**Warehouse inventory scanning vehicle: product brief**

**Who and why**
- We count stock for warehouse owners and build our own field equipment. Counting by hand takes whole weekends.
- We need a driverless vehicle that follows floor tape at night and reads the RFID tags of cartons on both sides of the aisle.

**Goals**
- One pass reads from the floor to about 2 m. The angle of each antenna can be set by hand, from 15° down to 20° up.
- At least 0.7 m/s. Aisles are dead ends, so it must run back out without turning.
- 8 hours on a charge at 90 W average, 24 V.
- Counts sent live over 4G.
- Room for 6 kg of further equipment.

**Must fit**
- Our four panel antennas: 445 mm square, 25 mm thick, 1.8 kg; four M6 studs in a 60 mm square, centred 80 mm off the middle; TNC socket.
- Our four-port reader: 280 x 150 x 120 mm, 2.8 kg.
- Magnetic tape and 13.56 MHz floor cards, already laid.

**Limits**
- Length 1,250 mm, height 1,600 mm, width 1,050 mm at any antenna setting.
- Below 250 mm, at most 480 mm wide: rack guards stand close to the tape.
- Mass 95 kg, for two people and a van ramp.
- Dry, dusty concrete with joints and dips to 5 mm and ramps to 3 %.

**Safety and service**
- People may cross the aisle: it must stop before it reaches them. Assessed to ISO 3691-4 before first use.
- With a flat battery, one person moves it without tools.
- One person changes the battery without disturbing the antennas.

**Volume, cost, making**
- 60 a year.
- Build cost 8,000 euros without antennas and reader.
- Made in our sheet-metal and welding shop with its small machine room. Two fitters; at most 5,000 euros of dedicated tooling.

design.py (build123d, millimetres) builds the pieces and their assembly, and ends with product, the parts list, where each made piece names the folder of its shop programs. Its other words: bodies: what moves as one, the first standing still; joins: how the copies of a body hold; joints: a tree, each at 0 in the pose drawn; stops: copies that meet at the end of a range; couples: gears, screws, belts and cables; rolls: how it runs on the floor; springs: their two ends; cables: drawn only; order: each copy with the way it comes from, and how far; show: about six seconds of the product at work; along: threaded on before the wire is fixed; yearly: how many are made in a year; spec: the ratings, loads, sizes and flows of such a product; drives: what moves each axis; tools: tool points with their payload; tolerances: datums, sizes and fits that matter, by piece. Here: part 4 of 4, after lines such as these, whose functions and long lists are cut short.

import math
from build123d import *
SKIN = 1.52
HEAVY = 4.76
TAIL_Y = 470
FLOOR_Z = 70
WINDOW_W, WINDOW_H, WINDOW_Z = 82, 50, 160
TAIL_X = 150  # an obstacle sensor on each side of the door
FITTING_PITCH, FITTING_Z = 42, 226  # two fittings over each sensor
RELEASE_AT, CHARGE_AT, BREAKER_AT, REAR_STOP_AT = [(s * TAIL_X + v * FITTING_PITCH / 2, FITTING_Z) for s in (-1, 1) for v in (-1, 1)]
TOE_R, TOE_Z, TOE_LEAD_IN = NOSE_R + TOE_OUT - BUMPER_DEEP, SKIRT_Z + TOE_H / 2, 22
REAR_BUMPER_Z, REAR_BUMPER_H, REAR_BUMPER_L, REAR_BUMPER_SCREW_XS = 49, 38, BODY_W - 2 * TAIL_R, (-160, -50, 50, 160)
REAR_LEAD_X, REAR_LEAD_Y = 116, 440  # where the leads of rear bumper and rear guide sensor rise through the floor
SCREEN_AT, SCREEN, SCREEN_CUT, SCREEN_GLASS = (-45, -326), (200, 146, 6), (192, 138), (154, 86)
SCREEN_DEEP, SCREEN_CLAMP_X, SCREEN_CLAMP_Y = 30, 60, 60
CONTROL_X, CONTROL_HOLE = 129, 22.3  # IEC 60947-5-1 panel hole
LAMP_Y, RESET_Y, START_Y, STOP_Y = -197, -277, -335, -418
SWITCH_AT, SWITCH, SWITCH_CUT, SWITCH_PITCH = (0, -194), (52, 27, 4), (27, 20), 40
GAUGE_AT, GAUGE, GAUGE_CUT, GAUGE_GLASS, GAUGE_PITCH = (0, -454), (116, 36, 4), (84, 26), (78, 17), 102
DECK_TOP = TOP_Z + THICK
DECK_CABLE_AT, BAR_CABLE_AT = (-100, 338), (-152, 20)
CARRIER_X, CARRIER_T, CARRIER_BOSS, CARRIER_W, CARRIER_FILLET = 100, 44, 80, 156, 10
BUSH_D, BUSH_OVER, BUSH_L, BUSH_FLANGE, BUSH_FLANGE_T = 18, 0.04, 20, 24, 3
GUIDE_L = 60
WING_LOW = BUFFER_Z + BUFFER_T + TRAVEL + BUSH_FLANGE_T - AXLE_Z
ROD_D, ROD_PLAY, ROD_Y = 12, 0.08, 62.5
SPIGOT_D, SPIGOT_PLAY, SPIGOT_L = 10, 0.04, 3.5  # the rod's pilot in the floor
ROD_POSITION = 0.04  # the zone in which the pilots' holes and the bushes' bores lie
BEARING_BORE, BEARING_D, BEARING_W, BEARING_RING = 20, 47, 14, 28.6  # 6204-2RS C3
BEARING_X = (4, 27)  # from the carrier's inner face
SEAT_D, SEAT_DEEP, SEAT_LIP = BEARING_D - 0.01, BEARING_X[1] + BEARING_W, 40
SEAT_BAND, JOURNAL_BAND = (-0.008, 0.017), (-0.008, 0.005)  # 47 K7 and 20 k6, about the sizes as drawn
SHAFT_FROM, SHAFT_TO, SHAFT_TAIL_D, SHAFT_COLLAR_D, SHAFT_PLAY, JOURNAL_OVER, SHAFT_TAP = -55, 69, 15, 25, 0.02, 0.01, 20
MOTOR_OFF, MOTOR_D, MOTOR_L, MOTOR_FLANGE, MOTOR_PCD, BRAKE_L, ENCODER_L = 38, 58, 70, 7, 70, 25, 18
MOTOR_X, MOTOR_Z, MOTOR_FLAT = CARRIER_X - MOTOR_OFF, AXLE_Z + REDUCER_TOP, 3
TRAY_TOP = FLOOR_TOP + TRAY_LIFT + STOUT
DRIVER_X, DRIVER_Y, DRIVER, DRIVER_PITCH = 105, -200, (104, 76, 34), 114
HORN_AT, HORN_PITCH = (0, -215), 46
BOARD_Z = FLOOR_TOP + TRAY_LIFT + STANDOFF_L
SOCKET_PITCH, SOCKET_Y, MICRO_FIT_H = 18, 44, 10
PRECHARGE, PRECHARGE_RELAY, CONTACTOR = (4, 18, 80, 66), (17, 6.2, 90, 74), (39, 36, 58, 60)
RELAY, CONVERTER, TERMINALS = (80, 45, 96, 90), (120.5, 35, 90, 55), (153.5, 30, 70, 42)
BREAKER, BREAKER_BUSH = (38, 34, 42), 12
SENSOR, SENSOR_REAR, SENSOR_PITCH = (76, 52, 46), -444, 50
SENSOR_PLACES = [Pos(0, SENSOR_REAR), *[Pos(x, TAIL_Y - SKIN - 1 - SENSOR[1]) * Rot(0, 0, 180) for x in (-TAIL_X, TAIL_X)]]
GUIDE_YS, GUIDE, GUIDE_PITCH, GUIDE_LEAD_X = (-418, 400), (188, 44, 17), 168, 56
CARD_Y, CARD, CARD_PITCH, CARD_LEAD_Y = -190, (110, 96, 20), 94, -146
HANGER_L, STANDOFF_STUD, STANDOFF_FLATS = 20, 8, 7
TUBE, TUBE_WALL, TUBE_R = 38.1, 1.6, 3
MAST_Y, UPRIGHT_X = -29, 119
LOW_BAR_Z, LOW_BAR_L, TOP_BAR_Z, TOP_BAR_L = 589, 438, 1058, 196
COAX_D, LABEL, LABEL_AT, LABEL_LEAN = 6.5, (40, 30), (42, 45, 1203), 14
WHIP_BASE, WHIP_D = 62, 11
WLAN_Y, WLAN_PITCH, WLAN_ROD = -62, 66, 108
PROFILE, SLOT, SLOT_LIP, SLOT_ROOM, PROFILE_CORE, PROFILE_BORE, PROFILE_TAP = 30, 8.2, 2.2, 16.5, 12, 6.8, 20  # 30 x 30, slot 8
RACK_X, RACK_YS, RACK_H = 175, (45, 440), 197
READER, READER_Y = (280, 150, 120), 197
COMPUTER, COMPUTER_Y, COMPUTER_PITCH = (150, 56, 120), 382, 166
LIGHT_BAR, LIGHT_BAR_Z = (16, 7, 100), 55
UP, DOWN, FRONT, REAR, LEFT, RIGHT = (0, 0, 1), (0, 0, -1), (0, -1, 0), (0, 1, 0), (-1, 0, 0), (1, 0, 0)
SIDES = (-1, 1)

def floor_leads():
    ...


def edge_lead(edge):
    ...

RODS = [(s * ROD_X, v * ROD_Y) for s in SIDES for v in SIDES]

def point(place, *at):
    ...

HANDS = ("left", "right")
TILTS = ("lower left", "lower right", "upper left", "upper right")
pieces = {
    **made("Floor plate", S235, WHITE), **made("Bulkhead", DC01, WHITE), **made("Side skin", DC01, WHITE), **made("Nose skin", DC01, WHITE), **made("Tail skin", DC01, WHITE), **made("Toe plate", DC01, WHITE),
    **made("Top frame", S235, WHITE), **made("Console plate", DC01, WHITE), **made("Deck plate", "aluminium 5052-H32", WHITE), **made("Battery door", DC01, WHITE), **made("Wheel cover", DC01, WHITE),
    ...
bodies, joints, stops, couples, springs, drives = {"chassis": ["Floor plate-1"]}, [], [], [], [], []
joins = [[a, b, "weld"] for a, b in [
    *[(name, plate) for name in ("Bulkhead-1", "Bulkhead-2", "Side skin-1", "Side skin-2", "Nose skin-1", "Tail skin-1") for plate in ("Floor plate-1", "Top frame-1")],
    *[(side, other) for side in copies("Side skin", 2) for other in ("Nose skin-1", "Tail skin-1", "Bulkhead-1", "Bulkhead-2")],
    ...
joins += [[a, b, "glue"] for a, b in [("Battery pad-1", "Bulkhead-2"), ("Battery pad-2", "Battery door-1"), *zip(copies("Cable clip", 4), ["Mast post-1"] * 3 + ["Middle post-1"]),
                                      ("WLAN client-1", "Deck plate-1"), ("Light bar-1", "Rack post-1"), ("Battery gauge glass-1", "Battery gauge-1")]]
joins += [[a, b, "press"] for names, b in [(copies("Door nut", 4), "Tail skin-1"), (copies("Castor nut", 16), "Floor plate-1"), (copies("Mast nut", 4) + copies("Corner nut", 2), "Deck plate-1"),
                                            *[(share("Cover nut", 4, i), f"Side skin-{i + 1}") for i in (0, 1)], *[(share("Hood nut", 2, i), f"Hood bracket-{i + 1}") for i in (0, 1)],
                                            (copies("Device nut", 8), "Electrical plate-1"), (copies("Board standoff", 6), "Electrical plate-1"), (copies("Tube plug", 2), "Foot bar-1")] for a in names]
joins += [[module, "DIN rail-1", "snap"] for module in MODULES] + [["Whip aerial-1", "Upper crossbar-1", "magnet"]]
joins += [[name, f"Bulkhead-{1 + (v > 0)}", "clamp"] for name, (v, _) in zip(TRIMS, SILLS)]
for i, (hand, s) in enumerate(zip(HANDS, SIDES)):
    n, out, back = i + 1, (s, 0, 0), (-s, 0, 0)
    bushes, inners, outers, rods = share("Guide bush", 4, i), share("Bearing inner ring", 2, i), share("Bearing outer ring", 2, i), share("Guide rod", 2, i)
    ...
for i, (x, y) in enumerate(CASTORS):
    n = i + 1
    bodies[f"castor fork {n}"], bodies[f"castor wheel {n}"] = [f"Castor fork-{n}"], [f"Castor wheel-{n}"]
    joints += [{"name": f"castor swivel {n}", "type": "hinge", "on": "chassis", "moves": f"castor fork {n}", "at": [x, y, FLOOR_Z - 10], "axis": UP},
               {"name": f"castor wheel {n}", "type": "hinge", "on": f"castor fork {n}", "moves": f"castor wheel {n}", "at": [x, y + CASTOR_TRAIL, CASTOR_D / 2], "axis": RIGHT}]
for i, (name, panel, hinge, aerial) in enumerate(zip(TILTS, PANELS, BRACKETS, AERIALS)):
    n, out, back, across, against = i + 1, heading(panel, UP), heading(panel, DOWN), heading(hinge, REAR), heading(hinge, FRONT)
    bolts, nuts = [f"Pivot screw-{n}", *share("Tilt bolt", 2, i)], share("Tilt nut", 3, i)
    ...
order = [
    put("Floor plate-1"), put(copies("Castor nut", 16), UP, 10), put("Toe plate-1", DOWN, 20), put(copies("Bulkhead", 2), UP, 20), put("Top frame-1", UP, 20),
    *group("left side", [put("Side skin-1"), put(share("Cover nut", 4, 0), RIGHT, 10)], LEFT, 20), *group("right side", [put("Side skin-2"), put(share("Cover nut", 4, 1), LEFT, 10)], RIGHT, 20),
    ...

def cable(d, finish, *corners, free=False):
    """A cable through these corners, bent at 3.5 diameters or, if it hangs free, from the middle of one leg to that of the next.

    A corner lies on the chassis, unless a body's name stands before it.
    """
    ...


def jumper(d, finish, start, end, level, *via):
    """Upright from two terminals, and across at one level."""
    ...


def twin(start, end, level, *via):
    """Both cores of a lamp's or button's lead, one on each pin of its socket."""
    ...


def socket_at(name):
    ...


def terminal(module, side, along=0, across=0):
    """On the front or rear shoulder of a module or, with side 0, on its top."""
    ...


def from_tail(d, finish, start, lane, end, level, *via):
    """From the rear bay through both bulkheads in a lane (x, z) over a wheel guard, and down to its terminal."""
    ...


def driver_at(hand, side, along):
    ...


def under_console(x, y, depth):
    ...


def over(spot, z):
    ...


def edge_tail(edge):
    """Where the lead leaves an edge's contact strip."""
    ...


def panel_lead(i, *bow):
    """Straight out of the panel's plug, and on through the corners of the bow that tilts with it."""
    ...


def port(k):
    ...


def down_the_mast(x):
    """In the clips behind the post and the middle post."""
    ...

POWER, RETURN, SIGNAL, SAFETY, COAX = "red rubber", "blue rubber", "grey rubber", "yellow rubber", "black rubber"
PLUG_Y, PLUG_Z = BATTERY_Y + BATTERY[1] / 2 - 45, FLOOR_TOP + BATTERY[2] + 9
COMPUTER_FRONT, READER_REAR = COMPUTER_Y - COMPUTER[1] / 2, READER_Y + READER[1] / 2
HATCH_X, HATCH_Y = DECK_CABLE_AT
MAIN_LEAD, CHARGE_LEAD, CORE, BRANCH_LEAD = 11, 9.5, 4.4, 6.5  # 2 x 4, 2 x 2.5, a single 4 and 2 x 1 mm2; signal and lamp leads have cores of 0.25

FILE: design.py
REAR_PLUG_Y, BREAKER_Y, CONTACTS_Y = SENSOR_PLACES[1].position.Y - 8, TAIL_Y - SKIN - BREAKER[2], TAIL_Y - 52
RELEASE_X, CHARGE_X, BREAKER_X, STOP_X = RELEASE_AT[0], CHARGE_AT[0], BREAKER_AT[0], REAR_STOP_AT[0]
# Pack rail, 24 V, 25 A, 4 mm2: battery > circuit breaker in the tail, which isolates both poles from outside > terminal block. The charge socket (15 A, 2.5 mm2) goes to the pack's protected charge port.
# Drive rail, 24 V, 20 A peak, single cores of 4 mm2: terminal block > contactor > both drivers, with a return from each. Each driver feeds its motor (10 A peak) and reads its encoder.
# Precharge, 1.3 A at most, across the contactor: 2 A fuse in the terminal block > 22 ohm > the precharge relay's own contact > the contactor's load side. No safety output touches the drive rail.
# Logic rail, 24 V, 5 A: 7.5 A fuse in the terminal block > DC converter, started by the power switch > controller board (JST VH), safety relay, computer and, through that, the reader.
# Brakes, 2 x 0.3 A: a safety output > each driver's brake contact > its coil. A driver closes that contact only while it holds torque, and opens it when it trips or misses CAN for 50 ms.
# Brake release: 2 A fuse in the terminal block > button in the tail, held down > a diode for each coil > the coil's terminal on its driver. With a flat pack the wheels are lifted by their knobs.
# Safety relay, 18 of 20 inputs: both emergency stops in one two-channel chain (2), the interlock loop through the charge socket's pilot and the release button's NC (1), the three edges (3),
#   the three stop zones (3), each driver's ready and direction outputs (4), the contactor's mirror contact (1), and from the board the reset button, FORWARD, REVERSE and the watchdog ALIVE (4).
# Its 7 of 8 outputs, one load each: safe torque off A, safe torque off B, brake supply, precharge relay's coil, contactor's coil, and SAFE and LATCHED to the board.
# Latched stop: the stop chain, the interlock loop, an edge, a driver that is not ready, or ALIVE (a square wave from the control loop) still for 50 ms drops torque, brake supply and contactor until the reset button is pressed.
#   A stuck contactor bars the reset. An edge that stays pressed doesn't, but the vehicle may then only leave it.
# Reset: precharge for 0.5 s > contactor in, precharge out > both drivers ready > safe torque off released and brake supply on > each driver takes up torque, then opens its brake.
# Zone stop: only the zone at the leading end is watched. It drops torque and brake supply, leaves the contactor in, and clears by itself 2 s after the way is free; the vehicle may back away at once.
#   FORWARD or REVERSE names that end. With both or neither, both ends are watched; if both drivers run against the line that is on, the stop is latched.
# Zones: 450 long and out past the panels' edges, which stand 354 to each side as set and 459 at full tilt. The nose sensor opens 42 to 48 degrees each way;
#   each of the two in the tail opens 27 to 37 degrees outward and 45 inward, so that they meet 150 behind it.
# Stopping, with 0.1 s of delay and 3.3 m/s2 of grip: from 0.79 m/s it takes 175 mm, or 215 after a fault of driver, bus or controller.
# With anything in the leading far zone, 1.2 m long and as wide at its end as the stop zone, and for 750 mm after that has cleared, it creeps at 0.15 m/s;
#   from that it stops in 18 mm, and each edge has 23 mm of overtravel. It steers by the guide sensor at the end that leads.
# Controller board: CAN to drivers and guide sensors (JST XH); RS-485 to screen, card reader and computer (JST XA); 24 V signals of obstacle sensors, buttons and safety relay (Micro-Fit);
#   outputs to lamps, light bar and horn (JST XH, 2 poles). Only sockets with the same order of pins share a housing.
# Leads that aren't single cores are sheathed and hold their return. They are drawn without their ties, most plugs, and the service loops that let console and deck be laid aside
cables = [
    # Pack and drive rails
    cable(MAIN_LEAD, POWER, (35, PLUG_Y, PLUG_Z), (35, 368, PLUG_Z), (BREAKER_X - 10, 368, PLUG_Z), (BREAKER_X - 10, BREAKER_Y, PLUG_Z)),
    from_tail(MAIN_LEAD, POWER, [(BREAKER_X + 10, BREAKER_Y, PLUG_Z), (BREAKER_X + 10, 360, PLUG_Z)], (156, 184), terminal(TERMINALS, 1, 8), 184),
    cable(CHARGE_LEAD, POWER, (CHARGE_X, TAIL_Y - 22, FITTING_Z - 3), (CHARGE_X, 372, FITTING_Z - 3), (-25, 372, PLUG_Z), (-25, PLUG_Y, PLUG_Z)),
    jumper(CORE, POWER, terminal(TERMINALS, -1, -11, 4), terminal(CONTACTOR, -1, 10), 188, (125, -358), (66, -358)),
    jumper(CORE, POWER, terminal(CONTACTOR, 1, -12), driver_at(-1, -1, -40), 163, (20, -280)),
    jumper(CORE, POWER, terminal(CONTACTOR, 1, 10), driver_at(1, -1, -40), 163),
    jumper(CORE, RETURN, terminal(TERMINALS, 1, -11), driver_at(-1, -1, -32), 155, (137, -262), (-68, -266)),
    jumper(CORE, RETURN, terminal(TERMINALS, 1, -4), driver_at(1, -1, -32), 148, (144, -250)),
    # Precharge
    jumper(2.6, POWER, terminal(TERMINALS, -1, -2, -4), terminal(PRECHARGE, -1), 170, (140, -394), (10, -394)),
    jumper(2.6, POWER, terminal(PRECHARGE, 1, -4), terminal(PRECHARGE_RELAY, 1, 0, 3), 172),
    jumper(2.6, POWER, terminal(PRECHARGE_RELAY, 1, 0, -4), terminal(CONTACTOR, 1, -2), 178),
    # Logic rail
    jumper(BRANCH_LEAD, POWER, terminal(TERMINALS, -1, 6), terminal(CONVERTER, -1, -6), 177),
    jumper(BRANCH_LEAD, POWER, terminal(CONVERTER, -1, -13), socket_at("supply"), 196, (70, -400), (0, -400), (-20, -330)),
    jumper(3, POWER, terminal(CONVERTER, 0, 0, -20), terminal(RELAY, 0, 14, -20), 200),
    cable(BRANCH_LEAD, POWER, terminal(CONVERTER, 1, -11), over(terminal(CONVERTER, 1, -11), 200), (70, -250, 198), (12, -150, 200), (8, 150, 235), (HATCH_X + 3, 280, 235), (HATCH_X + 3, HATCH_Y, 235),
          (HATCH_X + 3, HATCH_Y, 320), (-COMPUTER[0] / 2, 368, 320)),
    cable(4, SIGNAL, socket_at("computer"), over(socket_at("computer"), 190), (-20, -150, 190), (-2, -60, 190), (-2, 60, 190), (-20, 150, 242), (HATCH_X - 3, 270, 242), (HATCH_X - 3, HATCH_Y, 242),
          (HATCH_X - 3, HATCH_Y, 345), (-COMPUTER[0] / 2, 375, 345)),
    jumper(3, SIGNAL, under_console(*SWITCH_AT, 24), terminal(CONVERTER, 0, -12, 18), 226, (100, -250)),
    jumper(3, SIGNAL, under_console(*GAUGE_AT, 20), terminal(TERMINALS, -1, 13, -4), 208, (100, -390)),
    # Inputs of the safety relay
    jumper(5, SAFETY, under_console(CONTROL_X - 5, STOP_Y, 52), terminal(RELAY, -1, 17, -2), 182),
    cable(3, SAFETY, edge_tail("front"), point(edge_lead("front"), 0, 0, -35), over(point(edge_lead("front"), 0, 0, -35), 178), over(terminal(RELAY, -1), 178), terminal(RELAY, -1)),
    cable(3, SAFETY, edge_tail("toe"), over(floor_leads()[4], TOE_Z), over(floor_leads()[4], 176), over(terminal(RELAY, -1, 8), 176), terminal(RELAY, -1, 8)),
    cable(3, SAFETY, (3, SENSOR_REAR + 8, WINDOW_Z), (3, -415, WINDOW_Z), (30, -405, 182), over(terminal(RELAY, -1, -12), 182), terminal(RELAY, -1, -12)),

    cable(3, SAFETY, (CHARGE_X - 4, TAIL_Y - 22, FITTING_Z + 6), (CHARGE_X - 4, 398, FITTING_Z + 6), (RELEASE_X + 5, 398, FITTING_Z + 6), (RELEASE_X + 5, CONTACTS_Y, FITTING_Z + 6)),
    from_tail(3, SAFETY, [(RELEASE_X + 5, CONTACTS_Y, FITTING_Z + 14), (RELEASE_X + 5, 340, FITTING_Z + 14)], (-160, 226), terminal(RELAY, 0, -4, 26), 229, (-152, -236)),
    from_tail(5, SAFETY, [(STOP_X + 5, CONTACTS_Y, FITTING_Z), (STOP_X + 5, 340, FITTING_Z)], (156, 222), terminal(RELAY, 0, 12, 26), 220, (100, -240)),
    from_tail(3, SAFETY, [edge_tail("rear"), (REAR_LEAD_X, REAR_LEAD_Y, REAR_BUMPER_Z), (REAR_LEAD_X, REAR_LEAD_Y, 110), (98, 420, 110), (98, 350, 110), (172, 290, 150)], (168, 212), terminal(RELAY, 0, 4, 26), 228, (168, -222), (84, -226)),
    from_tail(3, SAFETY, [(3 - TAIL_X, REAR_PLUG_Y, WINDOW_Z), (3 - TAIL_X, 340, WINDOW_Z)], (-144, 222), terminal(RELAY, 0, -12, 26), 222, (-100, -245)),
    from_tail(3, SAFETY, [(TAIL_X + 3, REAR_PLUG_Y, WINDOW_Z), (TAIL_X + 3, 340, WINDOW_Z)], (178, 204), terminal(RELAY, 0, 19, 26), 202, (178, -240)),
    # Its outputs; the leads to board and drivers also bring their signals back
    jumper(4, SAFETY, terminal(RELAY, 0, -14, 8), terminal(CONTACTOR, 0, -4, 4), 200),
    jumper(3, SAFETY, terminal(RELAY, 0, -14, -12), terminal(PRECHARGE_RELAY, 0, 0, -12), 196),
    jumper(6, SAFETY, terminal(RELAY, 1, -16), socket_at("safety"), 186, (8, -278)),
    *[jumper(5.5, SAFETY, terminal(RELAY, 1, along), driver_at(s, -1, 25), 176, (RELAY[0] + along, -256)) for s, along in zip(SIDES, (-4, 12))],
    # Brakes and their release
    *[cable(3, POWER, (f"{hand} carrier", s * MOTOR_X, -28, MOTOR_Z + MOTOR_L + 14), (f"{hand} carrier", s * MOTOR_X, -46, MOTOR_Z + MOTOR_L + 14), (s * 84, -112, 186),
            over(driver_at(s, 1, 5), 186), driver_at(s, 1, 5)) for hand, s in zip(HANDS, SIDES)],
    from_tail(5, POWER, [(RELEASE_X - 5, CONTACTS_Y, FITTING_Z - 8), (RELEASE_X - 5, 340, FITTING_Z - 8)], (-174, 214), terminal(TERMINALS, 0, 9, -8), 214, (-150, -252), (150, -250), (166, -290)),
    *[jumper(3, POWER, terminal(TERMINALS, 0, along, 12), driver_at(s, -1, 38), level, (TERMINALS[0] + along, -275), (s * (DRIVER_X + 38), -268)) for s, along, level in zip(SIDES, (-10, -2), (160, 162))],
    # Controller board
    from_tail(5, SIGNAL, [(-2 - TAIL_X, REAR_PLUG_Y, WINDOW_Z), (-2 - TAIL_X, 340, WINDOW_Z)], (-164, 196), socket_at("left rear"), 196),
    from_tail(5, SIGNAL, [(TAIL_X - 2, REAR_PLUG_Y, WINDOW_Z), (TAIL_X - 2, 340, WINDOW_Z)], (146, 194), socket_at("right rear"), 186, (120, -222), (-110, -250), (-135, -310)),
    from_tail(5, SIGNAL, [(-GUIDE_LEAD_X, GUIDE_YS[1] + GUIDE[1] / 2, 42), (-GUIDE_LEAD_X, REAR_LEAD_Y, 42), (-REAR_LEAD_X, REAR_LEAD_Y, 42), (-REAR_LEAD_X, REAR_LEAD_Y, 110), (-98, 420, 110), (-98, 350, 110)],
              (-174, 180), socket_at("rear guide"), 180, (-174, -310)),
    jumper(4, SIGNAL, socket_at("drives"), driver_at(-1, -1, 10), 155),
    jumper(4, SIGNAL, driver_at(-1, -1, -10), driver_at(1, -1, -10), 146, (-88, -205), (88, -205)),
    jumper(5, SIGNAL, under_console(*SCREEN_AT, SCREEN_DEEP), socket_at("screen"), 180),
    *twin(under_console(CONTROL_X + 5, RESET_Y, 52), socket_at("reset"), 208, (118, -330), (-20, -350)),
    *twin(under_console(CONTROL_X + 5, START_Y, 52), socket_at("start"), 203, (-20, -365)),
    *twin(under_console(-CONTROL_X, LAMP_Y, 36), socket_at("yellow"), 210),
    *twin(under_console(CONTROL_X, LAMP_Y, 36), socket_at("red"), 206),
    *twin((HORN_AT[0], HORN_AT[1] - 10, TRAY_TOP + 18), socket_at("horn"), 140, (-30, -262)),
    jumper(5, SIGNAL, (GUIDE_LEAD_X, GUIDE_YS[0], FLOOR_Z - HANGER_L), socket_at("guide"), 130, (-60, -404)),
    jumper(5, SIGNAL, (0, CARD_LEAD_Y, FLOOR_Z - HANGER_L), socket_at("card"), 168, (-50, -240)),
    cable(5, SIGNAL, (-2, SENSOR_REAR + 8, WINDOW_Z), (-2, -410, WINDOW_Z), over(socket_at("obstacle"), WINDOW_Z), over(socket_at("obstacle"), BOARD_Z + MICRO_FIT_H)),
    cable(3, COAX, (-RACK_X, RACK_YS[0] - PROFILE / 2 - 3, DECK_TOP + LIGHT_BAR_Z), (-RACK_X, RACK_YS[0] - PROFILE / 2 - 3, 316), (*BAR_CABLE_AT, 298), (*BAR_CABLE_AT, 212), (-165, -150, 212),
          over(socket_at("bar"), 190), socket_at("bar")),
    # Motors, encoders and reading equipment
    *[cable(d, finish, (f"{hand} carrier", s * MOTOR_X, -y, MOTOR_Z + z), (f"{hand} carrier", s * MOTOR_X, -y - 18, MOTOR_Z + z), (s * 84, -112, sag), over(driver_at(s, 1, along), level), driver_at(s, 1, along))
      for hand, s in zip(HANDS, SIDES) for d, finish, y, z, sag, along, level in
      ((7, "orange rubber", 37, 45, 158, -25, 172), (5, "green rubber", 26, MOTOR_L + BRAKE_L + 9, 205, 30, 202))],
    *[cable(5, finish, (x, READER_REAR, DECK_TOP + 25), (x, COMPUTER_FRONT, DECK_TOP + 25)) for x, finish in ((-30, "blue rubber"), (30, POWER))],
    cable(4, COAX, (WLAN_PITCH / 2 + 5, WLAN_Y, DECK_TOP + 7), (52, WLAN_Y, DECK_TOP + 10), (86, -56, 327), (90, -5, 327), (90, 66, 305), (150, 100, 289), (150, 282, 289), (60, 282, 289),
          (60, COMPUTER_FRONT, 289)),
    cable(3, COAX, (0, MAST_Y + WHIP_BASE / 2, TOP_BAR_Z + TUBE / 2 + 3), (0, 22, TOP_BAR_Z + TUBE / 2 + 3), *down_the_mast(0)[1:], (0, 4, 320), (-30, 30, 295), (-85, 60, 295), (-150, 105, 289), (-150, 282, 289), (-60, 282, 289),
          (-60, COMPUTER_FRONT, 289)),
    # The lower leads keep out of the way of the panels' edges and the lift knobs.
    cable(COAX_D, COAX, *panel_lead(0, (-224, -100, 480)), (-216, -60, 380), (-206, -30, 328), (-165, 0, 334), (-110, 0, 334), (-64, 10, 318), *port(0), free=True),
    cable(COAX_D, COAX, *panel_lead(1, (208, 76, 490)), (200, 76, 380), (190, 72, 335), (140, 66, 342), (90, 20, 335), *port(3), free=True),
    cable(COAX_D, COAX, *panel_lead(2, (-112, 50, 1005), (-148, 48, 1090)), (-118, 46, 1152), (-65, 44, 1174), (-16, 34, 1152), (-5, 20, 1095), *down_the_mast(-5), (-10, 6, 335), (-16, 45, 312), *port(1), free=True),
    cable(COAX_D, COAX, *panel_lead(3), *[point(Pos(LABEL_AT) * Rot(0, -LABEL_LEAN, 0), x, 0, 0) for x in (44, 0, -44)], (5, 20, 1095), *down_the_mast(5), (10, 6, 335), (16, 45, 312), *port(2), free=True),
]


product = {
    "name": "Warehouse stocktaking AGV with four RFID panels",
    "yearly": 60,
    "pieces": pieces, "bodies": bodies, "joins": joins, "joints": joints, "stops": stops, "couples": couples, "springs": springs, "drives": drives, "cables": cables, "order": order,
    "rolls": {"along": FRONT, "wheels": [["left wheel", "Tyre-1"], ["right wheel", "Tyre-2"], *[[f"castor wheel {n}", f"Castor wheel-{n}"] for n in range(1, 5)]]},
    # It carries no goods: the load is an allowance for further equipment on the deck.
    "tools": [{"on": "Deck plate-1", "at": [0, READER_Y, DECK_TOP], "payload_kg": 6}],
    "show": [{"light": True, "seconds": 0.3}, {"move": {"roll": 1000}, "seconds": 2.2},
             {"move": {f"{name} tilt": end for name, end in zip(TILTS, (-14, -18, 24, 20))}, "seconds": 1.2}, {"move": {"roll": 0}, "seconds": 2.2},
             {"move": {f"{name} tilt": 0 for name in TILTS}, "seconds": 1}],
    # Each carrier slides on two rods, so their seats in the floor and its own bores keep the same distance.
    "tolerances": {"Floor plate": {"features": [{"at": [x, y, HEAVY / 2], "d": SPIGOT_D, "size": "H7", "position": ROD_POSITION} for x, y in RODS]},
                   "Wheel carrier": {"features": [{"at": [CARRIER_T / 2, s * ROD_Y, WING_LOW + GUIDE_L / 2], "d": BUSH_D, "size": "H7", "position": ROD_POSITION} for s in SIDES]
                                                 + [{"at": [SEAT_DEEP / 2, 0, 0], "d": SEAT_D, "size": list(SEAT_BAND)}]},
                   "Wheel shaft": {"features": [{"at": [0, 0, x + BEARING_W / 2], "d": BEARING_BORE + JOURNAL_OVER, "size": list(JOURNAL_BAND)} for x in BEARING_X]}},
    "spec": {"grams": 84000, "volts": 24, "watts": 90, "run_hours": 8},
}
